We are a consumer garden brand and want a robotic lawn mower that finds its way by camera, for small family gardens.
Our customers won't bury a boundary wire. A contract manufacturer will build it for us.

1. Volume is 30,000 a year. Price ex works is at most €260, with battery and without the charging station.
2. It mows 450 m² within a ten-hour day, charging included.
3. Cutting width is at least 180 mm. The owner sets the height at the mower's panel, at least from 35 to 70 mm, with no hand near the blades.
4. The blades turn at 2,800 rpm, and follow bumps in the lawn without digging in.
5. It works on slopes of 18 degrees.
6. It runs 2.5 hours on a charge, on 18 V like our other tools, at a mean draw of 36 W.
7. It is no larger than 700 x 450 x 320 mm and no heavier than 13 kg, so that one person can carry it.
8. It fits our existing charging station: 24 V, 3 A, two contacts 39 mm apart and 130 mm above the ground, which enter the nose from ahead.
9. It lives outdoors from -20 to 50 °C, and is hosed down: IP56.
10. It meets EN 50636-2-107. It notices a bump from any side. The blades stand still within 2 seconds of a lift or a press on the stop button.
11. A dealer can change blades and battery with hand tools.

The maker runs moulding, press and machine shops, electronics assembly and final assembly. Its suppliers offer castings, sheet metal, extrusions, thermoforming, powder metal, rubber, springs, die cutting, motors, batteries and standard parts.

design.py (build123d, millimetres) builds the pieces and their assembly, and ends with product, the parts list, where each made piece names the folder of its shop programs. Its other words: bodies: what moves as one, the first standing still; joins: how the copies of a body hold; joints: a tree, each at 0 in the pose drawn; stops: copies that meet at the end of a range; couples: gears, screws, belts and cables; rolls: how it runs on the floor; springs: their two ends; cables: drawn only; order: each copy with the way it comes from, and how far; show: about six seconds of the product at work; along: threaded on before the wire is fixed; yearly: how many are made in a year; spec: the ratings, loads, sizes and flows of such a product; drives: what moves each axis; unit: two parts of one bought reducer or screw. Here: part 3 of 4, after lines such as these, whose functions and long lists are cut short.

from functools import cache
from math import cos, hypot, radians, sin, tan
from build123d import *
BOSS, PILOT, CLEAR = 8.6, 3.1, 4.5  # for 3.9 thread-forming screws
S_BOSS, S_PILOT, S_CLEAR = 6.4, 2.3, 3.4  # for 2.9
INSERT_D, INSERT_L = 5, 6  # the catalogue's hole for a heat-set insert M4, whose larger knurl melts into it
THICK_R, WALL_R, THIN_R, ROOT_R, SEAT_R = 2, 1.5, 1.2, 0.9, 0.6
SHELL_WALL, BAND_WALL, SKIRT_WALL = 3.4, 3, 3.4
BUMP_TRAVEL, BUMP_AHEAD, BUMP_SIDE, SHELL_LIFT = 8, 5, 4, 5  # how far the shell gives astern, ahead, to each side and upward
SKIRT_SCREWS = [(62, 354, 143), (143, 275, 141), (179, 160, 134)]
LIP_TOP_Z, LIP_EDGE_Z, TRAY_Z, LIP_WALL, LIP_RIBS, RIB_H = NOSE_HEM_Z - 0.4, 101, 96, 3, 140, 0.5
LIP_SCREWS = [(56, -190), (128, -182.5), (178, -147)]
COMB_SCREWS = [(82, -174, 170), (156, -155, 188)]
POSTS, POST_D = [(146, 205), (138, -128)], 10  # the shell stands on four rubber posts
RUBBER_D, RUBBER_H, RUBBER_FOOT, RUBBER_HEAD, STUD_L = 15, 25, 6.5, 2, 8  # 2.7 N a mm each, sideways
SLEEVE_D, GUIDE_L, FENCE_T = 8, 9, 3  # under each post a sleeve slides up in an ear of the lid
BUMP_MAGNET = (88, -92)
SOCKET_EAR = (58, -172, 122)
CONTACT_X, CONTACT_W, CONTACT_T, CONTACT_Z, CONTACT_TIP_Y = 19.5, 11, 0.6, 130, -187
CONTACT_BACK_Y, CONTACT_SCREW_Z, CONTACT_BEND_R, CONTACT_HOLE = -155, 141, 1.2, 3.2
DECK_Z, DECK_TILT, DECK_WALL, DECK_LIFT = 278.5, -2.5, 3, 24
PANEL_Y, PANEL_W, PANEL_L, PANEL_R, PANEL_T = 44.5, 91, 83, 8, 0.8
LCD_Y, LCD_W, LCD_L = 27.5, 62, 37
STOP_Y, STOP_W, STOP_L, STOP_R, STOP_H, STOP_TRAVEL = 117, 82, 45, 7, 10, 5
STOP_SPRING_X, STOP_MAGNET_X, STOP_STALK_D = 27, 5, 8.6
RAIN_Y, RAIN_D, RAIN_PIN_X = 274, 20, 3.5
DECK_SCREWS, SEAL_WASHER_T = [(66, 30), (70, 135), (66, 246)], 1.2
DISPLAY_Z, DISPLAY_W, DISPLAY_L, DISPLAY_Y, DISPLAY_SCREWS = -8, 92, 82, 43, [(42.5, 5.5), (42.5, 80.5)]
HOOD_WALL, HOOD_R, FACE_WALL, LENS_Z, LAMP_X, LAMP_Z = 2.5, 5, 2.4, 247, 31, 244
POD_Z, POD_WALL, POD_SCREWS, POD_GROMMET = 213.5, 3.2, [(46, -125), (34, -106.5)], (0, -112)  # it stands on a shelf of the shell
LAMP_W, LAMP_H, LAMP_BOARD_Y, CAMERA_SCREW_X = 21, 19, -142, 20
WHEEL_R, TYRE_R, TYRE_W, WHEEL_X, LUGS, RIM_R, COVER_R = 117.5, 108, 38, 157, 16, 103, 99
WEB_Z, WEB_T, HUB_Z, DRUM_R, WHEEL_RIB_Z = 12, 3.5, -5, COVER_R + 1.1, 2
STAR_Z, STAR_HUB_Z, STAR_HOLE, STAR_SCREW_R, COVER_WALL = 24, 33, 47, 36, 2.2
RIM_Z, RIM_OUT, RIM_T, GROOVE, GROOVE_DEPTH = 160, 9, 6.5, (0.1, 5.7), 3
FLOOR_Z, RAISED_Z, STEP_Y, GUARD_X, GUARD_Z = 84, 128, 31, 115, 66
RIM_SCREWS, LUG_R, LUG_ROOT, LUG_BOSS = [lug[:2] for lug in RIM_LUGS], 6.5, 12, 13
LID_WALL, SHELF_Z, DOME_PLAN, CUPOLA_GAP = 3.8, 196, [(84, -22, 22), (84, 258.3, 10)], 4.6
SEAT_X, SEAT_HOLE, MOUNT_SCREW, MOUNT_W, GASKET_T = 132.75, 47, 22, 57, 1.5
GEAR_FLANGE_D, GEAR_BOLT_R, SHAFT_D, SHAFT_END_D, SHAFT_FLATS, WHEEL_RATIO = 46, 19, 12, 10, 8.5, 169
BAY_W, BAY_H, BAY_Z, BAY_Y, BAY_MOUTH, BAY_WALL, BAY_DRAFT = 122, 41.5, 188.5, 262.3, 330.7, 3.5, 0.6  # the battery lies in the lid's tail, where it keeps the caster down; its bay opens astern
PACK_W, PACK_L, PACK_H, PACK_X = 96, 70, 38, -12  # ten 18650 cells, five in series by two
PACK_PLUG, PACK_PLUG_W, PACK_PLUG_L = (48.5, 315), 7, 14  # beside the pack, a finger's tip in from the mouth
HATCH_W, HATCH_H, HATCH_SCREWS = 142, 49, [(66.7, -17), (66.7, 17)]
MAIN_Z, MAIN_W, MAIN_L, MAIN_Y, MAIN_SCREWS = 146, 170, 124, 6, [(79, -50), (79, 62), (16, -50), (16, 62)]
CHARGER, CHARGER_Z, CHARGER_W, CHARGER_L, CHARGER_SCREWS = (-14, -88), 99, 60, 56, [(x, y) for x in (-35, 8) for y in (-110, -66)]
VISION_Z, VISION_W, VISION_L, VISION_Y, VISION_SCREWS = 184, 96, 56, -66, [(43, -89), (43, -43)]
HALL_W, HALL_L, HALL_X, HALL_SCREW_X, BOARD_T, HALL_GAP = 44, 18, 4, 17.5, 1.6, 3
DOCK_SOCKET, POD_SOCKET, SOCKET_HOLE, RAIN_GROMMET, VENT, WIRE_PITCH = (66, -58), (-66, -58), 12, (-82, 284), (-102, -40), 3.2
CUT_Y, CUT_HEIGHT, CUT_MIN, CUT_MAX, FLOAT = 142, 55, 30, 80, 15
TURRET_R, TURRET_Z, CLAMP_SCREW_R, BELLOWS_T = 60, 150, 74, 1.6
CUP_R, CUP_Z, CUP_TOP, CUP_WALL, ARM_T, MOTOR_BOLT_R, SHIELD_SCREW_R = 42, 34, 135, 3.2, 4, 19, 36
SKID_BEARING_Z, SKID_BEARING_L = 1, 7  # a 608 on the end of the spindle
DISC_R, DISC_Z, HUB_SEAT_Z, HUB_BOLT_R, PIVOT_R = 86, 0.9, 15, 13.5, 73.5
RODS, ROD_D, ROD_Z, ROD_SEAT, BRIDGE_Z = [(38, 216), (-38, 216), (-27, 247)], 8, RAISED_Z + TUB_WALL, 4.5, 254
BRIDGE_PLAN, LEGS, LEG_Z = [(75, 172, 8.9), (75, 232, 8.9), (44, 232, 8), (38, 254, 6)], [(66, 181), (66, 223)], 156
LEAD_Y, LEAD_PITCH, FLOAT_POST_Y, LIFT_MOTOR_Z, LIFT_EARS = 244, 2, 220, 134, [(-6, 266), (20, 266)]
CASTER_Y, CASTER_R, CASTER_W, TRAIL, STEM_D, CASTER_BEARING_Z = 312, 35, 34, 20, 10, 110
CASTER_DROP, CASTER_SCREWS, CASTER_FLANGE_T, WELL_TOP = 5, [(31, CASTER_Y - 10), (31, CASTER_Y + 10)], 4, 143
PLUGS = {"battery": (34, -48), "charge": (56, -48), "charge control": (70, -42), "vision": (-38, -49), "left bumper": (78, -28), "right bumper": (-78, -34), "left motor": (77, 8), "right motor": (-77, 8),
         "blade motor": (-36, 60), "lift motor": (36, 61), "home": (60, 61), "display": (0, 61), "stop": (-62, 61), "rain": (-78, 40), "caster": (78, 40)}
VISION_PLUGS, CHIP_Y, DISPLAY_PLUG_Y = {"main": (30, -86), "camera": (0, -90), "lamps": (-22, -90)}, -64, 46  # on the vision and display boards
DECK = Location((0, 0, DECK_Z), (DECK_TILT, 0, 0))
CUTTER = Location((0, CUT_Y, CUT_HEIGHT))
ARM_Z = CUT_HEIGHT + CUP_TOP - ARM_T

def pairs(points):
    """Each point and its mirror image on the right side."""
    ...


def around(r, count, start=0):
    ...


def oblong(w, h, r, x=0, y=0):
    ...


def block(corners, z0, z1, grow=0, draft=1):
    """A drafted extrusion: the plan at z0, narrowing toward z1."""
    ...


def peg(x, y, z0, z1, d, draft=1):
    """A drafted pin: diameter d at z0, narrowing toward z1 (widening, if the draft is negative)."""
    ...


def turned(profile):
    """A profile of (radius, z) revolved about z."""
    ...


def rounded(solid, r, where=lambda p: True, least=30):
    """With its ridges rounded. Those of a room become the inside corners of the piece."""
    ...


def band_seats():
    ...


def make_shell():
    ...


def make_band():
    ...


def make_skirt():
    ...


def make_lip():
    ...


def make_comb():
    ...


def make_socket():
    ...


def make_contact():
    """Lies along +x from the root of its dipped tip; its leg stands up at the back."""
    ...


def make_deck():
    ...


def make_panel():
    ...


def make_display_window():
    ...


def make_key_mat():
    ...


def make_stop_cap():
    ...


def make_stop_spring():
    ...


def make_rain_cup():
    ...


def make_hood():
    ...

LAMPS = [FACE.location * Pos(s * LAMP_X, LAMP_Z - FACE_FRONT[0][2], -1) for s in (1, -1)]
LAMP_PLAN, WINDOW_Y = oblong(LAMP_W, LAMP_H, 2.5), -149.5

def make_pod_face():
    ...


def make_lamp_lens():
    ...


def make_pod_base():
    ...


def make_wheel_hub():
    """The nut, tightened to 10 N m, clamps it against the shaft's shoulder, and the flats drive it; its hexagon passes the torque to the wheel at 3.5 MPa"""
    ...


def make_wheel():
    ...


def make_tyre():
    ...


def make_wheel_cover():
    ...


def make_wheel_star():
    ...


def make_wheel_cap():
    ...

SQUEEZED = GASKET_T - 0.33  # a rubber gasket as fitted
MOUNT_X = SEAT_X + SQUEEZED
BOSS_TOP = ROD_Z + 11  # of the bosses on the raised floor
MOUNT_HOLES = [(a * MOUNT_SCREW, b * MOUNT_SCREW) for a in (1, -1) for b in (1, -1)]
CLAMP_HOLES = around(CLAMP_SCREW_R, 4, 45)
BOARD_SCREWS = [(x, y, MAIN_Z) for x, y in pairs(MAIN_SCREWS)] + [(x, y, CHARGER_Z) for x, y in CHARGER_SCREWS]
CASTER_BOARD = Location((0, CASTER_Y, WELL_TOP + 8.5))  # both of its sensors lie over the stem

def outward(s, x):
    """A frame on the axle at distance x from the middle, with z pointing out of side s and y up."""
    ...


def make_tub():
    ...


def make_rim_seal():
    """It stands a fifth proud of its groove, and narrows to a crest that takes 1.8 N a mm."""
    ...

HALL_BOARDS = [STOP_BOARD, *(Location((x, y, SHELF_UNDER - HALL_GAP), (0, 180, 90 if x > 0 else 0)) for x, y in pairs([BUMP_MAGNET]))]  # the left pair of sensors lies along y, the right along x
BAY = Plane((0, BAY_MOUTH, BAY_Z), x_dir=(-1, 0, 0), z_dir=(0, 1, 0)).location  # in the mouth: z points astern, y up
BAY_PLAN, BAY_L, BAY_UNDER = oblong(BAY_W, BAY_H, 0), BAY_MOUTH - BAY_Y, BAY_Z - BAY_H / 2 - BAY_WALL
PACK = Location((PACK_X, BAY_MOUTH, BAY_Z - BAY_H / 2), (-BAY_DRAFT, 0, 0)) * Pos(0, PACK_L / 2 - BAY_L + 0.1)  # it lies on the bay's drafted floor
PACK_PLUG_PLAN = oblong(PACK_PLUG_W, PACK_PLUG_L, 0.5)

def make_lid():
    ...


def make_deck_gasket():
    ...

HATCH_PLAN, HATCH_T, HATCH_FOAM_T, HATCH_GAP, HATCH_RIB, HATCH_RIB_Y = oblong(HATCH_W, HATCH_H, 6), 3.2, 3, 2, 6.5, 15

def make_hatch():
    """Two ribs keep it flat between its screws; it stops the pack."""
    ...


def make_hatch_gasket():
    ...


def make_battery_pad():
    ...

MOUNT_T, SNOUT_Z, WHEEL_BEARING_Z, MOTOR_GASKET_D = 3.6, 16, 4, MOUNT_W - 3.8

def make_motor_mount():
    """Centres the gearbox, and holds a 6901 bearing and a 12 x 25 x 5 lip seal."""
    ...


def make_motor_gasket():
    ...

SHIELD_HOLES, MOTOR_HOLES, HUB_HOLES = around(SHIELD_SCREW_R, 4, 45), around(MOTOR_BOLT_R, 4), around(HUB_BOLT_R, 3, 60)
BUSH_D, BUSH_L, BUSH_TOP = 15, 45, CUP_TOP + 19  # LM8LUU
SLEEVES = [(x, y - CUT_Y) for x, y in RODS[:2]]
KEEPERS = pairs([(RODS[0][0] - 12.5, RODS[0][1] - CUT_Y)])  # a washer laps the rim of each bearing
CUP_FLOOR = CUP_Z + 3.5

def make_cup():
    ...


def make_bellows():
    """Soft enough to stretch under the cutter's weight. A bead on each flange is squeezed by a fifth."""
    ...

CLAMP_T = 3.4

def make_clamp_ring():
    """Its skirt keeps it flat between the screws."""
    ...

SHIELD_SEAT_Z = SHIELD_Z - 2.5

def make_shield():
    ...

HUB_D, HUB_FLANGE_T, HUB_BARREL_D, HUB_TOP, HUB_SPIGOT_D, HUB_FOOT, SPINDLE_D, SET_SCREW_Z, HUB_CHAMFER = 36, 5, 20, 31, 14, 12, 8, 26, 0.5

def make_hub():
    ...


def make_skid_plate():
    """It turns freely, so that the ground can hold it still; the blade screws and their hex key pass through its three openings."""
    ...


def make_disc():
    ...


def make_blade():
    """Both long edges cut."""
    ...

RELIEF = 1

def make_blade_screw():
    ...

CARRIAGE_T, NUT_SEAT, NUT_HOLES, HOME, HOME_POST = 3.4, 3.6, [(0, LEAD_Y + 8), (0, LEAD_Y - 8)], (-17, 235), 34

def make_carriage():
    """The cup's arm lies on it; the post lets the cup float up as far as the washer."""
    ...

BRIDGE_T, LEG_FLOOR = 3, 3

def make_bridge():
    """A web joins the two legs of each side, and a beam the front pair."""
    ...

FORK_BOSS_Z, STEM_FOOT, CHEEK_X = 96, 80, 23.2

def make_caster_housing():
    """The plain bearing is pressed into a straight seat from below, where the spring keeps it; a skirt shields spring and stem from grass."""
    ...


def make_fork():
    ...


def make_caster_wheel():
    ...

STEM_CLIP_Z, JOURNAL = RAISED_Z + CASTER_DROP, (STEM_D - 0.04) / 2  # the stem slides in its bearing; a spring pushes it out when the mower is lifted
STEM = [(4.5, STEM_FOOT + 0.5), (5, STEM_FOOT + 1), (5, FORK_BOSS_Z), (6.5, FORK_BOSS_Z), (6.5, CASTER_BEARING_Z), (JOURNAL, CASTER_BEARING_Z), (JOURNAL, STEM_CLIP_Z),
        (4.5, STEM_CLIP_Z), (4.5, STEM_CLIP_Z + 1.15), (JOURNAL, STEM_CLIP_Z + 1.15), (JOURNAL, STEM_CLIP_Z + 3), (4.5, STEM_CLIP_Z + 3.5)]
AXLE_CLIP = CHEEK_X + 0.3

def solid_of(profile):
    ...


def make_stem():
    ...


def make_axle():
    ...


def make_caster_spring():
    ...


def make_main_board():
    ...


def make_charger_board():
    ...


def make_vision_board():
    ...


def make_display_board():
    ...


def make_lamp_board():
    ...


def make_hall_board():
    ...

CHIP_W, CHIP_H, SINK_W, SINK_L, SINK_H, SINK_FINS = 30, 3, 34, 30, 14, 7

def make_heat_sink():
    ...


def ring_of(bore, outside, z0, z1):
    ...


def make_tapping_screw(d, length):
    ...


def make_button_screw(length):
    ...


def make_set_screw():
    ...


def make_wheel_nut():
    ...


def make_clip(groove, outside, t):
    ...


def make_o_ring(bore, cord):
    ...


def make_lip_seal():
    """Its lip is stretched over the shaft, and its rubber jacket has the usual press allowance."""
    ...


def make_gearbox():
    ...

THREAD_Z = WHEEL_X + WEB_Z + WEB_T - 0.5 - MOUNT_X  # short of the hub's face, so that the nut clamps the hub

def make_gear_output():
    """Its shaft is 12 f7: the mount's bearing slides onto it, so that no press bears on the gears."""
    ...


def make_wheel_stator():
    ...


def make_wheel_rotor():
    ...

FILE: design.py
def make_blade_stator():
    z = CUP_FLOOR
    with BuildPart() as stator:
        add(turned([(4.03, z - 2), (12.5, z - 2), (12.5, z), (28.5, z), (28.5, z + 60), (0, z + 60), (0, z + 56), (4.03, z + 56), (4.03, z + 48), (14.4, z + 48), (14.4, z + 10), (4.03, z + 10)]))
        add([peg(x, y, z, z + 8, 4, 0) for x, y in MOTOR_HOLES], mode=Mode.SUBTRACT)
    return stator.part


SPINDLE_END = SKID_BEARING_Z + 0.5


def make_blade_rotor():
    """A screw in the end of its shaft draws the skid bearing and the hub up against a collar; the set screw on the flat drives the hub."""
    z, r = CUP_FLOOR, SPINDLE_D / 2
    with BuildPart() as rotor:
        add(solid_of([(r - 0.5, SPINDLE_END), (r, SPINDLE_END + 0.5), (r, HUB_TOP), (r + 1.5, HUB_TOP), (r + 1.5, z - 2.2), (r, z - 2.2), (r, z + 10.1), (14, z + 10.1), (14, z + 47.9), (r, z + 47.9), (r, z + 55.5)]))
        add([block(oblong(2, 8, 0, r + 0.5, 0), HUB_SEAT_Z, SET_SCREW_Z + 3, draft=0), peg(0, 0, SPINDLE_END, SPINDLE_END + 10, 4, 0)], mode=Mode.SUBTRACT)
    return rotor.part


def d_shaft(z0, z1, d=6):
    return peg(0, 0, z0, z1, d, 0) - block(oblong(2, 8, 0, 3.5, 0), z0, z1, draft=0)


def make_lift_motor():
    z = LIFT_MOTOR_Z
    with BuildPart() as motor:
        add(block(oblong(46, 32, 3, 7, LEAD_Y), z, z + 20, draft=0))
        add(Plane.YZ * peg(LEAD_Y, z + 11, 29, 72, 24.4, 0))
        add([block(oblong(11, 14, 3, x, y - 2), BOSS_TOP, BOSS_TOP + 2.5, draft=0) for x, y in LIFT_EARS])
        add([Pos(0, LEAD_Y, z) * turned([(0, 3), (11.1, 3), (11.1, 15), (6.03, 15), (6.03, 20), (0, 20)]), *(peg(x, y, z, z + 20, CLEAR, 0) for x, y in LIFT_EARS)], mode=Mode.SUBTRACT)
    return motor.part


def make_lift_output():
    z = LIFT_MOTOR_Z
    with BuildPart() as output:
        add(solid_of([(11, z + 3.05), (11, z + 14.95), (6, z + 14.95), (6, z + 20)]))
        add(d_shaft(z + 8, z + 20), mode=Mode.SUBTRACT)
    return output.part


def make_lead_screw():
    z = LIFT_MOTOR_Z + 20
    with BuildPart() as screw:
        add(solid_of([(4, z), (4, BRIDGE_Z - 3.4), (2.5, BRIDGE_Z - 3.4), (2.5, BRIDGE_Z + 2), (2, BRIDGE_Z + 2.5)]))
        add(d_shaft(z - 11.5, z, 5.97))
    return screw.part


def make_lead_nut():
    with BuildPart() as nut:
        add(turned([(4, 0), (11, 0), (11, 2.5), (5.1, 2.5), (5.1, 15), (4, 15)]))
        add([peg(x, y - LEAD_Y, 0, 2.5, S_CLEAR, 0) for x, y in NUT_HOLES], mode=Mode.SUBTRACT)
    return nut.part


def make_home_sensor():
    return solid_of([(3.5, -6), (4, -5.5), (4, -2.4), (4.45, -0.1), (4, -0.1), (4, BRIDGE_T), (5.5, BRIDGE_T), (5.5, BRIDGE_T + 1.2)])


def make_grommet(wall, bore, *places):
    """Its waist is squeezed in a hole of 9, and grips the cable."""
    with BuildPart() as grommet:
        add(solid_of([(5, -wall - 2), (5.6, -wall), (4.9, -wall), (4.9, 0), (7, 0), (6.5, 2)]))
        add([peg(x, 0, -wall - 2, 2, bore, 0) for x in places], mode=Mode.SUBTRACT)
    return grommet.part


PACK_PLUG_Z, LEAD_SOCKET_Z = (-6, 22), (-LID_WALL - 6, 26)


def make_pack_plug():
    """Plug and socket, mated; the socket snaps into the floor of the battery's bay."""
    with BuildPart() as plug:
        add([block(PACK_PLUG_PLAN, *PACK_PLUG_Z, draft=0), block(PACK_PLUG_PLAN, -1.5, 0, 1.5, 0)])
        add(block(oblong(PACK_PLUG_W + 1.2, 4, 0), BAY_WALL + 0.25, BAY_WALL + 3, draft=12))
    return plug.part


def make_lead_socket():
    """Plug and socket, mated; the socket snaps into the lid, on its own seal."""
    r, (foot, top) = SOCKET_HOLE / 2, LEAD_SOCKET_Z
    return solid_of([(r - 0.5, foot), (r - 0.3, -LID_WALL - 2.5), (r + 0.4, -LID_WALL), (r, -LID_WALL), (r, 0), (9, 0), (9, 3), (7.5, 3), (7.5, top - 8), (4.5, top)])


def make_post_foot():
    with BuildPart() as foot:
        add(peg(0, 0, 0, RUBBER_FOOT, RUBBER_D, 0))
        add(peg(0, 0, 0, RUBBER_FOOT - 0.5, 4, 0), mode=Mode.SUBTRACT)
    return foot.part


def make_post_head():
    return solid_of([(RUBBER_D / 2, RUBBER_H - RUBBER_HEAD), (RUBBER_D / 2, RUBBER_H), (2, RUBBER_H), (2, RUBBER_H + STUD_L - 0.5), (1.55, RUBBER_H + STUD_L)])


def make_caster_bearing():
    with BuildPart() as bearing:
        add(turned([(5.03, 0), (9, 0), (9, 1), (6, 1), (6, 16.5), (5.7, 17), (5.03, 17)]))
    return bearing.part


def make_vent():
    return solid_of([(4.2, -LID_WALL - 2.5), (4.9, -LID_WALL), (4.5, -LID_WALL), (4.5, 0), (8, 0), (8, 4), (7, 5)])


def box_of(plan, z0, z1):
    with BuildPart() as box:
        add(block(plan, z0, z1, draft=0))
    return box.part


def make_camera():
    """Its lens looks along +z, through the lamp board."""
    with BuildPart() as camera:
        add([block(oblong(48, 9, 4), -1.6, 0, draft=0), block(oblong(24, 24, 2), -9, 0, draft=0), peg(0, 0, 0, 8.5, 14, 0)])
        add([peg(x, 0, -2, 0, S_CLEAR, 0) for x in (CAMERA_SCREW_X, -CAMERA_SCREW_X)], mode=Mode.SUBTRACT)
    return camera.part


def make_lens_window():
    """A dome of even wall, so that it leaves the camera's focus alone."""
    with BuildPart() as window:
        with BuildSketch(Plane.XZ):
            with BuildLine():
                Line((0, 4.2), (0, 3.2))
                RadiusArc((0, 3.2), (8, 1), 15.4)
                Polyline((8, 1), (8, 0), (10, 0), (10, 0.8))
                ThreePointArc((10, 0.8), (5.3, 3.3), (0, 4.2))
            make_face()
        revolve(axis=Axis.Z)
    return window.part


# ---------------------------------------------------------------- assembly
FLIP = Rotation(180, 0, 0)  # a screw that is driven upward
WHEELS, MOUNTS = [outward(s, WHEEL_X) for s in (-1, 1)], [outward(s, MOUNT_X) for s in (-1, 1)]  # right, left
PIVOTS = [CUTTER * Rotation(0, 0, 120 * k) * Pos(PIVOT_R, 0) for k in range(3)]
CASTER = Pos(0, CASTER_Y)
CASTER_AXLE = Location((0, CASTER_Y + TRAIL, CASTER_R), (0, 90, 0))
VISION = Location((0, 0, VISION_Z), (0, 180, 0))  # its parts hang down
CHIP = VISION * Pos(0, CHIP_Y, BOARD_T)
LAMP_BOARD = Plane.XZ.location * Pos(0, 0, -LAMP_BOARD_Y - BOARD_T)
POST_Z, CLAMP_Z, SEAT_Z = RIM_Z + LID_WALL, TURRET_Z + BELLOWS_T, WEB_Z + WEB_T
SLEEVE_Z = POST_Z - GUIDE_L - SHELL_LIFT

if __name__ == "__main__":
    screw, small_screw, short_screw, tiny_screw = make_tapping_screw(3.9, 13), make_tapping_screw(2.9, 9.5), make_tapping_screw(2.9, 6.5), make_tapping_screw(2.2, 6.5)
    disc_screw, motor_screw, seal_washer, o_ring = make_button_screw(8), make_button_screw(10), ring_of(4.1, 11, 0, SEAL_WASHER_T), make_o_ring(5, 1.5)
    insert, magnet, large_washer, hall_board = ring_of(4, INSERT_D, -INSERT_L, 0), ring_of(0, 6, 0, 3), ring_of(4.3, 12, 0, 1), make_hall_board()
    post_foot, post_rubber, post_head = make_post_foot(), ring_of(0, RUBBER_D, RUBBER_FOOT, RUBBER_H - RUBBER_HEAD), make_post_head()
    post_sleeve, post_screw, lead_socket, wheel_hub = ring_of(4.3, SLEEVE_D, 0, POST_Z - SLEEVE_Z), make_button_screw(20), make_lead_socket(), make_wheel_hub()
    wheel, tyre, cover, star, cap, nut = make_wheel(), make_tyre(), make_wheel_cover(), make_wheel_star(), make_wheel_cap(), make_wheel_nut()
    mount, gasket, gearbox, output, stator, rotor = make_motor_mount(), make_motor_gasket(), make_gearbox(), make_gear_output(), make_wheel_stator(), make_wheel_rotor()
    inner_6901, outer_6901 = ring_of(12, 15.8, 0, 6), ring_of(15.9, 24, 0, 6)
    lip_seal, wheel_washer, rod, bush, rain_pin = make_lip_seal(), ring_of(8.4, 24, 0, 2), ring_of(0, ROD_D, 0, BRIDGE_Z + 1 - ROD_Z), ring_of(ROD_D + 0.02, BUSH_D, 0, BUSH_L), ring_of(0, 2, 0, 12)
    blade, blade_screw, contact, lamp_lens, spring = make_blade(), make_blade_screw(), make_contact(), make_lamp_lens(), make_stop_spring()
    assembly = Compound(children=[
        Location() * make_tub(),  # Tub-1

        Pos(0, 0, RIM_Z - GROOVE_DEPTH) * make_rim_seal(),  # Rim seal-1
        Location() * make_lid(),  # Lid-1
        *[Pos(x, y, POST_Z) * screw for x, y in pairs(RIM_SCREWS)],  # Rim screw
        Pos(*DOCK_SOCKET, SHELF_Z) * lead_socket,  # Charging lead connector-1
        Pos(*POD_SOCKET, SHELF_Z) * lead_socket,  # Pod lead connector-1
        Pos(*RAIN_GROMMET, SHELF_Z) * make_grommet(LID_WALL, 3, 0),  # Sensor grommet-1
        Pos(*VENT, SHELF_Z) * make_vent(),  # Vent-1
        PACK * rounded(box_of(oblong(PACK_W, PACK_L, 6), 0, PACK_H), WALL_R),  # Battery-1
        Pos(*PACK_PLUG, BAY_UNDER) * make_pack_plug(),  # Battery plug-1
        PACK * Pos(0, 0, PACK_H) * make_battery_pad(),  # Battery pad-1
        BAY * Pos(0, 0, HATCH_GAP - HATCH_FOAM_T) * make_hatch_gasket(),  # Hatch gasket-1
        BAY * make_hatch(),  # Battery hatch-1
        *[BAY * Pos(x, y, HATCH_GAP + HATCH_T) * screw for x, y in pairs(HATCH_SCREWS)],  # Hatch screw
        Pos(0, 0, MAIN_Z) * make_main_board(),  # Main board-1
        Pos(0, 0, CHARGER_Z) * make_charger_board(),  # Charger board-1
        *[Pos(x, y, z + BOARD_T) * small_screw for x, y, z in BOARD_SCREWS],  # Board screw
        VISION * make_vision_board(),  # Vision board-1
        CHIP * box_of(oblong(CHIP_W, CHIP_W, 0), 0, CHIP_H),  # Vision processor-1
        CHIP * Pos(0, 0, CHIP_H) * make_heat_sink(),  # Heat sink-1
        *[VISION * Pos(x, y, BOARD_T) * small_screw for x, y in pairs(VISION_SCREWS)],  # Vision board screw
        *[at * hall_board for at in [*HALL_BOARDS, CASTER_BOARD]],  # Hall board
        *[at * Pos(x, 0, BOARD_T) * tiny_screw for at in [*HALL_BOARDS, CASTER_BOARD] for x in (HALL_SCREW_X, -HALL_SCREW_X)],  # Hall board screw
        *[at * mount for at in MOUNTS],  # Motor mount
        *[at * Pos(0, 0, -GASKET_T) * gasket for at in [*MOUNTS, CUTTER * Pos(0, 0, CUP_FLOOR)]],  # Motor gasket
        *[at * Pos(x, y, MOUNT_T) * screw for at in MOUNTS for x, y in MOUNT_HOLES],  # Mount screw
        *[at * gearbox for at in MOUNTS],  # Gearbox
        *[at * output for at in MOUNTS],  # Gearbox output
        *[at * stator for at in MOUNTS],  # Wheel motor stator
        *[at * rotor for at in MOUNTS],  # Wheel motor rotor
        *[at * Pos(x, y, SQUEEZED / 2) * o_ring for at in MOUNTS for x, y in around(GEAR_BOLT_R, 4)],  # Gearbox O-ring
        *[at * Pos(x, y, MOUNT_T) * motor_screw for at in MOUNTS for x, y in around(GEAR_BOLT_R, 4)],  # Gearbox screw, thread lock
        *[at * Pos(0, 0, WHEEL_BEARING_Z) * inner_6901 for at in MOUNTS],  # Wheel bearing inner ring
        *[at * Pos(0, 0, WHEEL_BEARING_Z) * outer_6901 for at in MOUNTS],  # Wheel bearing outer ring
        *[at * Pos(0, 0, WHEEL_BEARING_Z + 6.4) * lip_seal for at in MOUNTS],  # Shaft seal
        *[at * wheel for at in WHEELS],  # Wheel
        *[at * wheel_hub for at in WHEELS],  # Wheel hub
        *[at * tyre for at in WHEELS],  # Tyre
        *[at * cover for at in WHEELS],  # Wheel cover
        *[at * star for at in WHEELS],  # Wheel star
        *[at * cap for at in WHEELS],  # Wheel cap
        *[at * Pos(x, y, WEB_Z) * FLIP * screw for at in WHEELS for x, y in around(STAR_SCREW_R, 3, 30)],  # Star screw
        *[at * Pos(0, 0, SEAT_Z) * wheel_washer for at in WHEELS],  # Wheel washer
        *[at * Pos(0, 0, SEAT_Z + 2) * nut for at in WHEELS],  # Wheel nut
        CASTER * make_fork(),  # Caster fork-1
        CASTER * make_stem(),  # Caster stem-1
        CASTER * Pos(0, 0, STEM[-1][1]) * ring_of(0, 8, 0, 5),  # Caster magnet-1
        CASTER * make_caster_housing(),  # Caster housing-1
        *[Pos(x, y, RAISED_Z - CASTER_FLANGE_T) * FLIP * screw for x, y in pairs(CASTER_SCREWS)],  # Caster screw
        CASTER * Pos(0, 0, CASTER_BEARING_Z) * make_caster_bearing(),  # Caster bearing-1
        CASTER * Pos(0, 0, FORK_BOSS_Z) * make_caster_spring(),  # Caster spring-1
        CASTER * Pos(0, 0, STEM_CLIP_Z) * make_clip(9, 18.5, 1.1),  # Stem clip-1
        CASTER_AXLE * make_caster_wheel(),  # Caster wheel-1
        CASTER_AXLE * make_axle(),  # Caster axle-1
        CASTER_AXLE * Pos(0, 0, AXLE_CLIP) * make_clip(7, 14, 0.9),  # Axle clip-1
        CUTTER * make_bellows(),  # Bellows-1
        Pos(0, CUT_Y, CLAMP_Z) * make_clamp_ring(),  # Clamp ring-1
        *[Pos(x, CUT_Y + y, CLAMP_Z + CLAMP_T) * screw for x, y in CLAMP_HOLES],  # Clamp screw
        *[Pos(x, y, ROD_Z) * rod for x, y in RODS],  # Guide rod
        Location() * make_lift_motor(),  # Lift motor-1
        Pos(0, LEAD_Y) * make_lift_output(),  # Lift motor output-1
        *[Pos(x, y, BOSS_TOP + 2.5) * screw for x, y in LIFT_EARS],  # Lift motor screw
        Pos(0, LEAD_Y) * make_lead_screw(),  # Lead screw-1
        Pos(0, LEAD_Y, ARM_Z + NUT_SEAT) * make_lead_nut(),  # Lead nut-1
        *[Pos(x, y, ARM_Z + NUT_SEAT + 2.5) * small_screw for x, y in NUT_HOLES],  # Nut screw
        Location() * make_carriage(),  # Lift carriage-1
        Pos(0, FLOAT_POST_Y, ARM_Z + ARM_T + FLOAT) * large_washer,  # Float washer-1
        Pos(0, FLOAT_POST_Y, ARM_Z + ARM_T + FLOAT + 1) * screw,  # Float screw-1
        Location() * make_bridge(),  # Lift bridge-1
        Pos(*HOME, BRIDGE_Z) * make_home_sensor(),  # Home sensor-1
        Pos(*HOME, ARM_Z + HOME_POST - 3) * magnet,  # Home magnet-1
        *[Pos(x, y, LEG_Z + LEG_FLOOR) * screw for x, y in pairs(LEGS)],  # Bridge screw
        CUTTER * make_cup(),  # Motor cup-1
        *[CUTTER * Pos(x, y, BUSH_TOP - BUSH_L) * bush for x, y in SLEEVES],  # Linear bearing
        *[CUTTER * Pos(x, y, BUSH_TOP) * large_washer for x, y in KEEPERS],  # Keeper washer
        *[CUTTER * Pos(x, y, BUSH_TOP + 1) * screw for x, y in KEEPERS],  # Keeper screw
        CUTTER * make_blade_stator(),  # Blade motor stator-1
        CUTTER * make_blade_rotor(),  # Blade motor rotor-1
        *[CUTTER * Pos(x, y, CUP_Z) * FLIP * motor_screw for x, y in MOTOR_HOLES],  # Blade motor screw, thread lock
        CUTTER * make_shield(),  # Blade shield-1
        *[CUTTER * Pos(x, y, SHIELD_SEAT_Z) * FLIP * screw for x, y in SHIELD_HOLES],  # Shield screw
        CUTTER * make_hub(),  # Disc hub-1
        CUTTER * Location((SPINDLE_D / 2 + 5.5, 0, SET_SCREW_Z), (0, 90, 0)) * make_set_screw(),  # Hub set screw, thread lock-1
        CUTTER * Pos(0, 0, SKID_BEARING_Z - 1) * large_washer,  # Spindle washer-1
        CUTTER * Pos(0, 0, SKID_BEARING_Z - 1) * FLIP * motor_screw,  # Spindle screw, thread lock-1
        CUTTER * make_disc(),  # Blade disc-1
        *[CUTTER * Pos(x, y, HUB_FOOT) * FLIP * disc_screw for x, y in HUB_HOLES],  # Disc screw, thread lock
        *[at * Pos(0, 0, DISC_Z) * FLIP * insert for at in PIVOTS],  # Disc insert
        *[at * blade for at in PIVOTS],  # Blade
        *[at * blade_screw for at in PIVOTS],  # Blade screw, thread lock
        CUTTER * make_skid_plate(),  # Skid plate-1
        CUTTER * Pos(0, 0, SKID_BEARING_Z) * ring_of(SPINDLE_D, 14.9, 0, SKID_BEARING_L),  # Skid bearing inner ring-1
        CUTTER * Pos(0, 0, SKID_BEARING_Z) * ring_of(15, 22, 0, SKID_BEARING_L),  # Skid bearing outer ring-1
        Location() * make_shell(),  # Shell-1
        *[Pos(x, y, POST_Z + RUBBER_H) * FLIP * insert for x, y in pairs(POSTS)],  # Shell insert
        *[Pos(x, y, POST_Z) * post_head for x, y in pairs(POSTS)],  # Post head
        *[Pos(x, y, POST_Z) * post_rubber for x, y in pairs(POSTS)],  # Post rubber
        *[Pos(x, y, POST_Z) * post_foot for x, y in pairs(POSTS)],  # Post foot
        *[Pos(x, y, SLEEVE_Z) * post_sleeve for x, y in pairs(POSTS)],  # Post sleeve
        *[Pos(x, y, SLEEVE_Z - 1) * large_washer for x, y in pairs(POSTS)],  # Post washer
        *[Pos(x, y, SLEEVE_Z - 1) * FLIP * post_screw for x, y in pairs(POSTS)],  # Post screw, nylon patch
        Location() * make_band(),  # Band-1
        *[Pos(x, y, z - 3) * FLIP * small_screw for x, y, z in band_seats()],  # Band screw
        *[Pos(x, y, SHELF_Z + 2) * magnet for x, y in pairs([BUMP_MAGNET])],  # Bumper magnet
        Location() * make_skirt(),  # Skirt-1
        *[Pos(x, y, z - 2.8) * FLIP * screw for x, y, z in pairs(SKIRT_SCREWS)],  # Skirt screw
        Location() * make_comb(),  # Comb-1
        *[Pos(x, y, z - 2.6) * FLIP * screw for x, y, z in pairs(COMB_SCREWS)],  # Comb screw
        Location() * make_lip(),  # Bumper lip-1
        *[Pos(x, y, LIP_TOP_Z) * small_screw for x, y in pairs(LIP_SCREWS)],  # Lip screw
        Location() * make_socket(),  # Charging socket-1
        *[Pos(x, y, z + 3) * small_screw for x, y, z in pairs([SOCKET_EAR])],  # Socket screw
        *[Location((x, CONTACT_TIP_Y, CONTACT_Z), (0, 0, 90)) * contact for x in (CONTACT_X, -CONTACT_X)],  # Charging contact
        *[Location((x, CONTACT_BACK_Y + CONTACT_T, CONTACT_SCREW_Z), (-90, 0, 0)) * short_screw for x in (CONTACT_X, -CONTACT_X)],  # Contact screw
        DECK * make_deck(),  # Deck-1
        DECK * Pos(0, 0, -DECK_LIFT) * make_deck_gasket(),  # Deck gasket-1
        *[DECK * Pos(x, y, -DECK_LIFT - LID_WALL - SEAL_WASHER_T) * seal_washer for x, y in pairs(DECK_SCREWS)],  # Deck seal washer
        *[DECK * Pos(x, y, -DECK_LIFT - LID_WALL - SEAL_WASHER_T) * FLIP * screw for x, y in pairs(DECK_SCREWS)],  # Deck screw
        DECK * Pos(0, 0, -PANEL_T) * make_panel(),  # Panel-1
        DECK * Pos(0, 0, -PANEL_T) * make_display_window(),  # Display window-1
        DECK * make_key_mat(),  # Key mat-1
        DECK * Pos(0, 0, DISPLAY_Z - BOARD_T) * make_display_board(),  # Display board-1
        DECK * Pos(0, LCD_Y, DISPLAY_Z) * box_of(oblong(LCD_W + 2, LCD_L + 2, 0), 0, 4.8),  # LCD-1
        *[DECK * Pos(x, y, DISPLAY_Z - BOARD_T) * FLIP * tiny_screw for x, y in pairs(DISPLAY_SCREWS)],  # Display board screw
        DECK * make_stop_cap(),  # Stop button-1
        *[DECK * Pos(x, STOP_Y, STOP_TRAVEL - DECK_LIFT) * magnet for x in (STOP_MAGNET_X, -STOP_MAGNET_X)],  # Stop magnet
        *[DECK * Pos(x, STOP_Y, -DECK_LIFT) * spring for x in (STOP_SPRING_X, -STOP_SPRING_X)],  # Stop spring
        DECK * Pos(0, RAIN_Y) * make_rain_cup(),  # Rain sensor cup-1
        *[DECK * Pos(x, RAIN_Y, -11.5) * rain_pin for x in (RAIN_PIN_X, -RAIN_PIN_X)],  # Rain sensor pin
        Location() * make_pod_base(),  # Pod base-1
        Pos(*POD_GROMMET, POD_Z) * FLIP * make_grommet(POD_WALL, 2.5, WIRE_PITCH / 2, -WIRE_PITCH / 2),  # Pod grommet-1
        *[Pos(x, y, POD_Z - SHELL_WALL) * FLIP * screw for x, y in pairs(POD_SCREWS)],  # Pod screw
        Location() * make_hood(),  # Pod hood-1
        Location() * make_pod_face(),  # Pod face-1
        *[at * lamp_lens for at in LAMPS],  # Lamp lens
        Location((0, WINDOW_Y, LENS_Z), (90, 0, 0)) * make_lens_window(),  # Lens window-1
        LAMP_BOARD * make_lamp_board(),  # Lamp board-1
        LAMP_BOARD * Pos(0, LENS_Z) * make_camera(),  # Camera-1
        *[LAMP_BOARD * Pos(x, LENS_Z, -1.6) * FLIP * small_screw for x in (CAMERA_SCREW_X, -CAMERA_SCREW_X)],  # Camera screw
    ])


# ---------------------------------------------------------------- product
LOCKED = {f"{name} screw": f"{name} screw, thread lock" for name in ("Gearbox", "Blade motor", "Hub set", "Spindle", "Disc", "Blade")}  # pre-applied
LOCKED["Post screw"] = "Post screw, nylon patch"  # thread lock would crack the lid's PC-ABS


def each(name, last, first=1):
    return [f"{LOCKED.get(name, name)}-{k}" for k in range(first, last + 1)]


def put(copies, way=None, travel=40):
    return {"put": [copies] if isinstance(copies, str) else copies, **({"from": list(way), "travel": travel} if way else {})}


def on_deck(x, y, z):
    return tuple((DECK * Pos(x, y, z)).position)


def cable(d, colour, *points, bodies=()):
    """Each point has the cable's direction there; it lies on the chassis, but for the first few if their bodies are given."""
    return {"d": d, "finish": colour, "through": [[(*bodies, *["chassis"] * 20)[k], list(p), list(way)] for k, (p, way) in enumerate(points)]}


def plug(name, way=(0, 0, -1), plugs=PLUGS, z=MAIN_Z):
    return (*plugs[name], z + BOARD_T), way


def tapped(d, pitch, places, z0, z1, male=False):
    return [{"male": male, "d": d, "pitch": pitch, "from": [x, y, z0], "to": [x, y, z1]} for x, y in places]


ABOVE, BELOW, AHEAD, ASTERN = (0, 0, 1), (0, 0, -1), (0, -1, 0), (0, 1, 0)
DECK_UP, DECK_DOWN = (tuple(DECK.z_axis.direction * s) for s in (1, -1))
SIDES = [(1, "right", (-1, 0, 0)), (2, "left", (1, 0, 0))]
WHITE, BLACK, GREY, DARK = "#e6e4de plastic", "#121214 plastic", "#4a4b4e plastic", "#2a2b2d plastic"
MADE = {"Shell": ("ASA", WHITE), "Band": ("ASA", BLACK), "Skirt": ("PP", "#58595b plastic"), "Bumper lip": ("TPE", GREY), "Comb": ("PP", DARK), "Charging socket": ("ASA", "#b9b6ae plastic"),
        "Charging contact": ("phosphor bronze", "nickel"), "Deck": ("ASA", WHITE), "Panel": ("PC", "#6f7174 plastic"), "Display window": ("PC", "clear"), "Key mat": ("rubber CR", "#3c3d40 plastic"),
        "Stop button": ("ASA", "#f2463e plastic"), "Stop spring": ("stainless steel 304", "stainless steel"), "Rain sensor cup": ("ASA", BLACK), "Pod hood": ("ASA", WHITE), "Pod face": ("ASA", "#cfccc4 plastic"),
        "Pod base": ("ASA", BLACK), "Lamp lens": ("PC", "clear"), "Wheel": ("PP-GF30", DARK), "Tyre": ("TPE", "#37383a plastic"), "Wheel cover": ("ASA", WHITE), "Wheel star": ("ASA", GREY), "Wheel cap": ("ASA", WHITE),
        "Tub": ("PP-GF30", DARK), "Lid": ("PC-ABS", DARK), "Rim seal": ("silicone", "white plastic"), "Deck gasket": ("foam", "black rubber"),
        "Battery hatch": ("PP-GF30", DARK), "Hatch gasket": ("foam", "black rubber"), "Battery pad": ("foam", "black rubber"),
        "Motor mount": ("PBT-GF30", DARK), "Motor gasket": ("rubber EPDM", "black rubber"), "Motor cup": ("PP-GF30", DARK), "Bellows": ("rubber EPDM", "black rubber"), "Clamp ring": ("PA6-GF30", DARK),
        "Blade shield": ("PP", GREY), "Disc hub": ("aluminium 6061-T6", "aluminium"), "Blade disc": ("PA6-GF30", BLACK), "Skid plate": ("PA6-GF30", DARK), "Blade": ("stainless steel 420", "stainless steel"),
        "Blade screw": ("stainless steel 304", "stainless steel"), "Lift carriage": ("PA6-GF30", DARK), "Lift bridge": ("PP-GF30", DARK), "Caster fork": ("PA6-GF30", DARK), "Caster housing": ("PBT-GF30", DARK),
        "Caster wheel": ("PP", DARK), "Caster stem": ("stainless steel 304", "stainless steel"), "Caster axle": ("stainless steel 304", "stainless steel"), "Heat sink": ("aluminium 6063-T6", "aluminium"),
        "Caster spring": ("stainless steel 304", "stainless steel"), "Wheel hub": ("sintered stainless steel", "stainless steel"),
        **{f"{name} board": ("FR4", "green plastic") for name in ("Main", "Charger", "Vision", "Display", "Hall")}, "Lamp board": ("FR4", "white plastic")}
STAINLESS = {"TAPPING 3.9x13": "Rim Hatch Mount Star Clamp Lift_motor Float Keeper Bridge Shield Skirt Comb Deck Pod Caster", "TAPPING 2.9x9.5": "Board Vision_board Band Lip Socket Camera Nut",
             "TAPPING 2.9x6.5": "Contact", "TAPPING 2.2x6.5": "Hall_board Display_board", "ISO7380 M4x8": "Disc", "ISO7380 M4x10": "Gearbox Blade_motor Spindle", "ISO7380 M4x20": "Post", "ISO4026 M4x6": "Hub_set"}
STEEL = {"material": "stainless steel 304", "finish": "stainless steel"}
GEARMOTOR = "brushless motor 18 V 25 W 5000 rpm with Hall encoder, spring-applied brake 25 mN m (coil held at 1 W) and 169:1 planetary gearbox, 4.5 N m"
BLADE_MOTOR = "brushless motor 18 V 50 W 2800 rpm with Hall encoder and two sealed 608 ball bearings"
LIFT_MOTOR = "worm gear motor 18 V 3 W 90 rpm with Hall encoder and suppression capacitors"
RUBBER_POST = "rubber-metal mount 15 x 25, 55 Shore A, M4 stud and M4 socket, stainless ends"
LEAD_SET = "lead screw Tr8x2, ends machined to order, with acetal flange nut"
PIECES = {name: {"folder": name.lower().replace(" ", "_"), "material": material, "finish": finish} for name, (material, finish) in MADE.items()}
PIECES["Disc hub"]["threads"] = tapped(4, 0.7, HUB_HOLES, HUB_SEAT_Z, HUB_SEAT_Z + HUB_FLANGE_T)
PIECES["Blade screw"]["threads"] = tapped(4, 0.7, [(0, 0)], DISC_Z + RELIEF, DISC_Z + INSERT_L, True)
PIECES["Charging contact"]["flexible"] = True
PIECES |= {f"{name.replace('_', ' ')} screw": {"bought": size, **STEEL} for size, names in STAINLESS.items() for name in names.split()}
PIECES |= {
    "Wheel nut": {"bought": "ISO7040 M8", **STEEL}, "Wheel washer": {"bought": "large washer ISO 7093 for M8", **STEEL},
    **{name: {"bought": "large washer ISO 7093 for M4", **STEEL} for name in ("Float washer", "Post washer", "Keeper washer", "Spindle washer")},
    "Post foot": {"bought": RUBBER_POST, **STEEL, "grams": 4, "threads": tapped(4, 0.7, [(0, 0)], 0, RUBBER_FOOT - 0.5)}, "Post rubber": {"bought": RUBBER_POST, "material": "rubber CR", "finish": "black rubber"},
    "Post head": {"bought": RUBBER_POST, **STEEL, "threads": tapped(4, 0.7, [(0, 0)], RUBBER_H + STUD_L, RUBBER_H, True)}, "Post sleeve": {"bought": "spacer sleeve 4.3 x 8 x 14", **STEEL},
    "Gearbox O-ring": {"bought": "ORING 5x1.5"}, "Deck seal washer": {"bought": "sealing washer 4.1 x 11, stainless with bonded EPDM face", **STEEL},
    "Stem clip": {"bought": "DIN6799 9", **STEEL}, "Axle clip": {"bought": "DIN6799 7", **STEEL}, "Rain sensor pin": {"bought": "ISO2338 2x12", **STEEL},
    "Disc insert": {"bought": "INSERT M4x6"}, "Shell insert": {"bought": "INSERT M4x6"}, **{f"{name} magnet": {"bought": "MAGNET 6x3"} for name in ("Stop", "Bumper", "Home")}, "Caster magnet": {"bought": "MAGNET 8x5"},
    "Wheel bearing inner ring": {"bought": "BEARING 6901"}, "Wheel bearing outer ring": {"bought": "BEARING 6901"},
    **{f"Skid bearing {part} ring": {"bought": "sealed ball bearing 608-2RS, stainless", "finish": "steel", "grams": grams} for part, grams in (("inner", 4), ("outer", 8))},
    "Caster bearing": {"bought": "flanged polymer plain bearing 10 x 12 x 17, dry running", "material": "acetal (POM)", "finish": "#8c8f93 plastic"},
    "Shaft seal": {"bought": "radial lip seal 12 x 25 x 5", "material": "rubber NBR", "finish": "black rubber", "grams": 3},
    "Guide rod": {"bought": "hardened and ground linear shaft 8 h6 x 123", "material": "stainless steel 420", "finish": "stainless steel"},
    "Linear bearing": {"bought": "linear ball bearing LM8LUU", "finish": "steel", "grams": 31},
    "Gearbox": {"bought": GEARMOTOR, "finish": "steel", "grams": 300, "threads": tapped(4, 0.7, around(GEAR_BOLT_R, 4), 0, -7)},
    "Gearbox output": {"bought": GEARMOTOR, **STEEL, "grams": 110, "threads": tapped(8, 1.25, [(0, 0)], THREAD_Z + 13, THREAD_Z, True)},
    "Wheel motor stator": {"bought": GEARMOTOR, "finish": "aluminium", "grams": 210}, "Wheel motor rotor": {"bought": GEARMOTOR, "finish": "steel", "grams": 60},
    "Blade motor stator": {"bought": BLADE_MOTOR, "finish": "aluminium", "grams": 430, "threads": tapped(4, 0.7, MOTOR_HOLES, CUP_FLOOR, CUP_FLOOR + 8)},
    "Blade motor rotor": {"bought": BLADE_MOTOR, **STEEL, "grams": 190, "threads": tapped(4, 0.7, [(0, 0)], SPINDLE_END, SPINDLE_END + 10)},
    "Lift motor": {"bought": LIFT_MOTOR, "finish": "zinc steel", "grams": 150}, "Lift motor output": {"bought": LIFT_MOTOR, "finish": "steel", "grams": 20},
    "Lead screw": {"bought": LEAD_SET, **STEEL}, "Lead nut": {"bought": LEAD_SET, "material": "acetal (POM)", "finish": "black plastic"},
    "Home sensor": {"bought": "snap-in Hall switch 8 mm, 3.3 V, with three-core lead", "material": "PA6", "finish": "black plastic", "grams": 1},
    "Battery plug": {"bought": "snap-in panel connector, 3-way keyed plug and socket, 4.2 pitch, 13 A", "material": "PA6", "finish": "white plastic", "grams": 4},
    **{f"{name} lead connector": {"bought": f"snap-in panel connector IP67, {ways}-way keyed plug and socket, {amps} A", "material": "PA6", "finish": "black plastic", "grams": 8}
       for name, ways, amps in (("Charging", 2, 5), ("Pod", 8, 2))},
    "Pod grommet": {"bought": "sealing grommet for a hole of 9 and two cables of 2.5", "material": "rubber EPDM", "finish": "black rubber"},
    "Sensor grommet": {"bought": "sealing grommet for a hole of 9 and a cable of 3", "material": "rubber EPDM", "finish": "black rubber"},
    "Vent": {"bought": "snap-in membrane vent IP67", "material": "PA6", "finish": "black plastic", "grams": 1},
    "Battery": {"bought": "lithium-ion battery pack 18 V 5 Ah (5S2P 18650) with protection board and thermistor", "finish": "#1f6fd0 plastic", "grams": 750},
    "Vision processor": {"bought": "vision processor module 30 x 30, 5 V 2.5 W, with NPU, DRAM, eMMC, crystal and power management under a shield, 80 edge pads", "finish": "nickel", "grams": 6},
    "LCD": {"bought": "graphic LCD module 128 x 64, 3.3 V, SPI", "material": "glass", "finish": "#9fb1bb plastic", "grams": 18},
    "Camera": {"bought": "wide-angle camera module 3.3 V, USB, with M12 lens", "finish": "black plastic", "grams": 14},
    "Lens window": {"bought": "coated glass dome window 20", "material": "glass", "finish": "#16233a plastic"},
}
PIECES = {LOCKED.get(name, name): piece for name, piece in PIECES.items()}

BODIES = {
    "chassis": ["Tub-1"],
    "shell": ["Shell-1", "Band-1", "Skirt-1", "Comb-1", "Bumper lip-1", "Charging socket-1", *each("Shell insert", 4), *each("Band screw", 10), *each("Bumper magnet", 2), *each("Skirt screw", 6),
              *each("Post head", 4), "Pod base-1", "Pod hood-1", "Pod face-1", "Pod grommet-1", *each("Pod screw", 4), *each("Lamp lens", 2), "Lens window-1", "Lamp board-1", "Camera-1", *each("Camera screw", 2),
              *each("Comb screw", 4), *each("Lip screw", 6), *each("Socket screw", 2), *each("Charging contact", 2), *each("Contact screw", 2)],
    "post feet": [copy for name in ("Post foot", "Post sleeve", "Post washer", "Post screw") for copy in each(name, 4)],
    "post rubber": each("Post rubber", 4),
    **{f"{side} wheel": [f"{name}-{k}" for name in ("Wheel", "Wheel hub", "Tyre", "Wheel cover", "Wheel star", "Wheel cap", "Wheel washer", "Wheel nut", "Gearbox output", "Wheel bearing inner ring")]
       + each("Star screw", 3 * k, 3 * k - 2) for k, side, _ in SIDES},
    **{f"{side} rotor": [f"Wheel motor rotor-{k}"] for k, side, _ in SIDES},
    "caster fork": ["Caster fork-1", "Caster stem-1", "Stem clip-1", "Caster axle-1", "Axle clip-1", "Caster magnet-1"],
    "caster wheel": ["Caster wheel-1"],
    "lead screw": ["Lead screw-1", "Lift motor output-1"],
    "carriage": ["Lift carriage-1", "Lead nut-1", "Home magnet-1", "Float washer-1", "Float screw-1", *each("Nut screw", 2)],
    "cutter": ["Motor cup-1", "Blade motor stator-1", "Blade shield-1", "Motor gasket-3", *each("Linear bearing", 2), *each("Keeper washer", 2), *each("Keeper screw", 2),
               *each("Blade motor screw", 4), *each("Shield screw", 4)],
    "spindle": ["Blade motor rotor-1", "Disc hub-1", *each("Hub set screw", 1), "Spindle washer-1", *each("Spindle screw", 1), "Skid bearing inner ring-1", "Blade disc-1", *each("Disc screw", 3), *each("Disc insert", 3), *each("Blade screw", 3)],
    **{f"blade {k}": [f"Blade-{k}"] for k in (1, 2, 3)},
    "skid plate": ["Skid plate-1", "Skid bearing outer ring-1"],
    "stop button": ["Stop button-1", *each("Stop magnet", 2)],
}

JOINS = [
    *[[a, "Lid-1", "snap"] for a in ("Charging lead connector-1", "Pod lead connector-1", "Sensor grommet-1", "Vent-1", "Battery plug-1")],
    ["Pod grommet-1", "Pod base-1", "snap"], ["Home sensor-1", "Lift bridge-1", "snap"],
    *[[a, b, "glue"] for a, b in (("Panel-1", "Deck-1"), ("Display window-1", "Deck-1"), ("Rain sensor cup-1", "Deck-1"), ("Pod face-1", "Pod hood-1"), ("Lens window-1", "Pod face-1"),
                                  ("Lamp lens-1", "Pod face-1"), ("Lamp lens-2", "Pod face-1"), ("Pod hood-1", "Pod base-1"), ("Pod face-1", "Pod base-1"), ("Heat sink-1", "Vision processor-1"),
                                  ("Key mat-1", "Deck-1"), ("Home magnet-1", "Lift carriage-1"), ("Caster magnet-1", "Caster stem-1"),
                                  ("Stop magnet-1", "Stop button-1"), ("Stop magnet-2", "Stop button-1"), ("Bumper magnet-1", "Band-1"), ("Bumper magnet-2", "Band-1"),
                                  ("Rain sensor pin-1", "Rain sensor cup-1"), ("Rain sensor pin-2", "Rain sensor cup-1"), ("Battery pad-1", "Battery-1"), ("Deck gasket-1", "Lid-1"), ("Hatch gasket-1", "Lid-1"))],
    ["Caster fork-1", "Caster stem-1", "overmould"], ["Vision processor-1", "Vision board-1", "solder"], ["LCD-1", "Display board-1", "solder"],
    *[[a, b, "press"] for name, count, b in (("Shell insert", 4, "Shell-1"), ("Disc insert", 3, "Blade disc-1"),  # the knurled inserts are melted in
                                             ("Linear bearing", 2, "Motor cup-1"), ("Caster bearing", 1, "Caster housing-1"), ("Skid bearing outer ring", 1, "Skid plate-1")) for a in each(name, count)],
    *[[f"{a}-{k}", f"{b}-{k}", how] for k in (1, 2) for a, b, how in (("Tyre", "Wheel", "overmould"), ("Wheel", "Wheel hub", "overmould"), ("Wheel cap", "Wheel star", "snap"), ("Wheel bearing outer ring", "Motor mount", "press"),
                                                                      ("Shaft seal", "Motor mount", "press"), ("Wheel bearing inner ring", "Gearbox output", "glue"))],  # retaining compound keeps the inner ring from creeping
]

JOINTS = [
    *[{"name": f"{side} {part}", "type": "hinge", "on": "chassis", "moves": f"{side} {part}", "at": [way[0] * x, 0, WHEEL_R], "axis": [1, 0, 0]}
      for _, side, way in SIDES for part, x in (("wheel", MOUNT_X), ("rotor", MOUNT_X - 68))],
    {"name": "cutting height", "type": "slide", "on": "chassis", "moves": "carriage", "at": [0, LEAD_Y, ARM_Z], "axis": ABOVE, "range": [CUT_MIN - CUT_HEIGHT, CUT_MAX - CUT_HEIGHT]},
    {"name": "lead screw", "type": "hinge", "on": "chassis", "moves": "lead screw", "at": [0, LEAD_Y, LIFT_MOTOR_Z + 17], "axis": ABOVE},
    {"name": "disc float", "type": "slide", "on": "carriage", "moves": "cutter", "at": [0, FLOAT_POST_Y, ARM_Z], "axis": ABOVE, "range": [0, FLOAT], "holds_by": "load"},
    {"name": "blade spindle", "type": "hinge", "on": "cutter", "moves": "spindle", "at": [0, CUT_Y, CUT_HEIGHT + CUP_FLOOR], "axis": ABOVE},
    {"name": "skid plate", "type": "hinge", "on": "spindle", "moves": "skid plate", "at": [0, CUT_Y, CUT_HEIGHT + SKID_BEARING_Z + SKID_BEARING_L / 2], "axis": ABOVE},
    *[{"name": f"blade pivot {k + 1}", "type": "hinge", "on": "spindle", "moves": f"blade {k + 1}", "at": list(at.position), "axis": ABOVE} for k, at in enumerate(PIVOTS)],
    {"name": "caster swivel", "type": "turn-slide", "on": "chassis", "moves": "caster fork", "at": [0, CASTER_Y, CASTER_BEARING_Z], "axis": BELOW, "range": [0, CASTER_DROP], "lifted": True, "holds_by": "load"},
    {"name": "caster roll", "type": "hinge", "on": "caster fork", "moves": "caster wheel", "at": list(CASTER_AXLE.position), "axis": [1, 0, 0]},
    {"name": "shell lift", "type": "slide", "on": "chassis", "moves": "post feet", "at": [0, 40, POST_Z], "axis": ABOVE, "range": [0, SHELL_LIFT], "holds_by": "hand"},
    {"name": "bumper", "type": "slide", "on": "post feet", "moves": "post rubber", "at": [*POSTS[0], POST_Z + RUBBER_FOOT], "axis": ASTERN, "range": [-BUMP_AHEAD, BUMP_TRAVEL]},
    {"name": "bumper sideways", "type": "slide", "on": "post rubber", "moves": "shell", "at": [*POSTS[0], POST_Z + RUBBER_H - RUBBER_HEAD], "axis": [1, 0, 0], "range": [-BUMP_SIDE, BUMP_SIDE]},
    {"name": "stop", "type": "slide", "on": "chassis", "moves": "stop button", "at": on_deck(0, STOP_Y, 0), "axis": DECK_DOWN, "range": [0, STOP_TRAVEL]},
]

ORDER = [
    put("Tub-1"),

    {"group": "caster", "steps": [
        put("Caster housing-1"), put("Caster bearing-1", BELOW), put("Caster spring-1", BELOW),
        {"group": "fork", "steps": [put("Caster stem-1"), put("Caster fork-1", BELOW), put("Caster wheel-1", BELOW, 60), put("Caster axle-1", (-1, 0, 0), 60), put("Axle clip-1", ABOVE, 15)]},
        put("@fork", BELOW, 70), put("Stem clip-1", (-1, 0, 0), 20), put("Caster magnet-1", ABOVE)]},
    put("@caster", BELOW, 90), put(each("Caster screw", 4), BELOW), put("Hall board-4", ABOVE), put(each("Hall board screw", 8, 7), ABOVE),
    *[step for k, side, out in SIDES for step in (
        {"group": f"{side} drive", "steps": [
            put([f"{name}-{k}" for name in ("Gearbox", "Gearbox output", "Wheel motor stator", "Wheel motor rotor")]), put(each("Gearbox O-ring", 4 * k, 4 * k - 3), out),
            {"group": f"{side} mount", "steps": [put(f"Motor mount-{k}"), put([f"Wheel bearing inner ring-{k}", f"Wheel bearing outer ring-{k}"], out), put(f"Shaft seal-{k}", out)]},
            put(f"@{side} mount", out, 60), put(each("Gearbox screw", 4 * k, 4 * k - 3), out), put(f"Motor gasket-{k}", (-out[0], 0, 0), 120)]},
        put(f"@{side} drive", out, 130), put(each("Mount screw", 4 * k, 4 * k - 3), out))],
    put("Bellows-1", ABOVE, 90), put("Clamp ring-1", ABOVE), put(each("Clamp screw", 4), ABOVE), put(each("Guide rod", 3), ABOVE),
    put(["Lift motor-1", "Lift motor output-1"], ABOVE, 130), put(each("Lift motor screw", 2), ABOVE),
    {"group": "lift", "steps": [put(["Lead screw-1", "Lead nut-1"]), put("Lift carriage-1", BELOW, 70), put(each("Nut screw", 2), ABOVE), put("Home magnet-1", ABOVE)]}, put("@lift", ABOVE, 120),
    {"group": "cutter", "steps": [put("Motor cup-1"), *(put(each(name, 2), ABOVE) for name in ("Linear bearing", "Keeper washer", "Keeper screw")), put("Motor gasket-3", ABOVE, 110),
                                  put(["Blade motor stator-1", "Blade motor rotor-1"], ABOVE, 145), put(each("Blade motor screw", 4), BELOW), put("Disc hub-1", BELOW),
                                  put(each("Hub set screw", 1), (1, 0, 0))]},
    put("@cutter", ABOVE, 200), put("Float washer-1", ABOVE), put("Float screw-1", ABOVE),
    {"group": "bridge", "steps": [put("Lift bridge-1"), put("Home sensor-1", ABOVE)]}, put("@bridge", ABOVE, 110), put(each("Bridge screw", 4), ABOVE, 120),
    put(["Main board-1", "Charger board-1"], ABOVE, 70), put(each("Board screw", 12), ABOVE, 70), put("Rim seal-1", ABOVE, 110),
    {"group": "top", "steps": [
        put("Lid-1"), put(["Charging lead connector-1", "Pod lead connector-1", "Sensor grommet-1", "Vent-1"], ABOVE), put("Battery plug-1", BELOW), put("Hatch gasket-1", ASTERN),
        put(each("Hall board", 3), BELOW, 90), put(each("Hall board screw", 6), BELOW),
        {"group": "vision", "steps": [put("Vision board-1"), put("Vision processor-1", BELOW), put("Heat sink-1", BELOW)]}, put("@vision", BELOW), put(each("Vision board screw", 4), BELOW),
        put("Deck gasket-1", DECK_UP), put(each("Stop spring", 2), DECK_UP),
        {"group": "deck", "steps": [
            put("Deck-1"), put("Panel-1", DECK_UP), put("Display window-1", DECK_UP), {"group": "rain sensor", "steps": [put("Rain sensor cup-1"), put(each("Rain sensor pin", 2), DECK_UP)]}, put("@rain sensor", DECK_UP),
            put("Key mat-1", DECK_DOWN), {"group": "display", "steps": [put("Display board-1"), put("LCD-1", DECK_UP)]}, put("@display", DECK_DOWN), put(each("Display board screw", 4), DECK_DOWN),
            {"group": "stop", "steps": [put("Stop button-1"), put(each("Stop magnet", 2), DECK_DOWN)]}, put("@stop", DECK_DOWN)]},
        put("@deck", DECK_UP, 50), put(each("Deck seal washer", 6), DECK_DOWN), put(each("Deck screw", 6), DECK_DOWN)]},
    put("@top", ABOVE, 120), put(each("Rim screw", 18), ABOVE),
    {"group": "battery", "steps": [put("Battery-1"), put("Battery pad-1", ABOVE)]}, put("@battery", tuple(PACK.y_axis.direction), 100), {"put": ["Battery hatch-1"], "path": [[0, 4, 0], [0, 0, 60]]}, put(each("Hatch screw", 4), ASTERN),
    {"group": "shell", "steps": [
        put("Shell-1"), put(each("Shell insert", 4), BELOW),
        {"group": "band", "steps": [put("Band-1"), put(each("Bumper magnet", 2), BELOW)]}, put("@band", ABOVE, 90), put(each("Band screw", 10), BELOW),
        {"group": "pod", "steps": [
            put("Pod base-1"), put("Pod grommet-1", BELOW, 60),
            {"group": "face", "steps": [put("Pod face-1"), put(["Lens window-1", *each("Lamp lens", 2)], AHEAD), put("Lamp board-1", ASTERN), put("Camera-1", ASTERN), put(each("Camera screw", 2), ASTERN),
                                        put("Pod hood-1", ABOVE, 60)]},
            put("@face", ABOVE, 60)]},
        put("@pod", ABOVE, 90), put(each("Pod screw", 4), BELOW),
        *(put([f"Post {part}-{k}" for part in ("head", "rubber", "foot")], BELOW) for k in (1, 2, 3, 4)),
        put("Skirt-1", BELOW, 60), put(each("Skirt screw", 6), BELOW),
        {"group": "nose", "steps": [put("Comb-1"), put("Bumper lip-1", ABOVE, 100), put(each("Lip screw", 6), ABOVE),
                                    {"group": "socket", "steps": [put("Charging socket-1"), put(each("Charging contact", 2), ASTERN), put(each("Contact screw", 2), ASTERN)]},
                                    put("@socket", ABOVE, 80), put(each("Socket screw", 2), ABOVE)]},
        put("@nose", BELOW, 90), put(each("Comb screw", 4), BELOW, 100)]},
    put("@shell", ABOVE, 250), *(put(each(f"Post {part}", 4), BELOW) for part in ("sleeve", "washer", "screw")),
    *[step for k, side, out in SIDES for step in (
        {"group": f"{side} wheel", "steps": [put(f"Wheel hub-{k}"), put(f"Wheel-{k}", out), put(f"Tyre-{k}", out), put(f"Wheel cover-{k}", out), put(f"Wheel star-{k}", out), put(each("Star screw", 3 * k, 3 * k - 2), (-out[0], 0, 0))]},
        put(f"@{side} wheel", out, 60), put(f"Wheel washer-{k}", out), put(f"Wheel nut-{k}", out), put(f"Wheel cap-{k}", out))],
    put("Blade shield-1", BELOW), put(each("Shield screw", 4), BELOW),
    {"group": "disc", "steps": [put("Blade disc-1"), put(each("Disc insert", 3), BELOW), put(each("Blade", 3), BELOW), put(each("Blade screw", 3), BELOW)]}, put("@disc", BELOW), put(each("Disc screw", 3), BELOW),
    {"group": "skid", "steps": [put("Skid plate-1"), put(["Skid bearing inner ring-1", "Skid bearing outer ring-1"], ABOVE)]}, put("@skid", BELOW), put("Spindle washer-1", BELOW), put(each("Spindle screw", 1), BELOW),
]

# Rails: battery 18 V, through a plug in its bay, a 10 A fuse and the main switch, a FET that the OK key turns on and the controller holds; off, only microamps flow.
#   Dock 24 V 3 A through the two contacts to the charger board (21 V, 2.8 A); 5 V 3 A and 3.3 V 0.6 A from the main board, out of pack or dock.
# Charger: off until the controller asks for it, and held off by comparators while the pack is under 2 or over 45 C. The controller reads its current, lowers it for a flat pack and ends the charge.
# Wheel motors (1.1 A for 4.5 N m) and blade motor (3 A, 5.4 A peak): an 8 A three-phase driver each on the main board, whose current outputs the controller reads and limits;
#   phases, Hall encoder and brake coil share a ten-core lead. They brake by shorting, the blade motor through three FETs beside its driver.
#   A FET on the main board feeds each wheel brake's coil, fully to release it and then at 1 W; the stop latch cuts it. A jump in a wheel motor's current counts as a bump.
# Lift motor (held to 0.26 A) and its encoder: H-bridge and inputs on the main board, six cores. Home sensor: input, three cores. Rain sensor: input, two cores.
# Stop button: two magnets over Hall board 1, four cores. A press, a lost magnet or a broken lead on either channel trips a latch, which shorts all three motors at once and keeps them so until OK is pressed.
# Hall board 4 (the caster drops): two channels, four cores; either shorts the blade motor in hardware. Hall boards 2 and 3: inputs, four cores each;
#   their fields tell a bump from any side (one of a pair rises) from a lift of the nose or a side (both fall). The inertial unit on the main board senses tilt.
# Display board with keys and LCD: 3.3 V, SPI, a resistor ladder and the OK key's own line. Vision board: 5 V and UART; it feeds the camera (3.3 V, USB) and the lamps (5 V).
# The leads of lid and shell lie in loops, so that each can be held 140 above its place while they are plugged in.
LEFT, RIGHT = (1, 0, 0), (-1, 0, 0)
UNDER_SOCKET, OVER_SOCKET = (SHELF_Z + z for z in LEAD_SOCKET_Z)
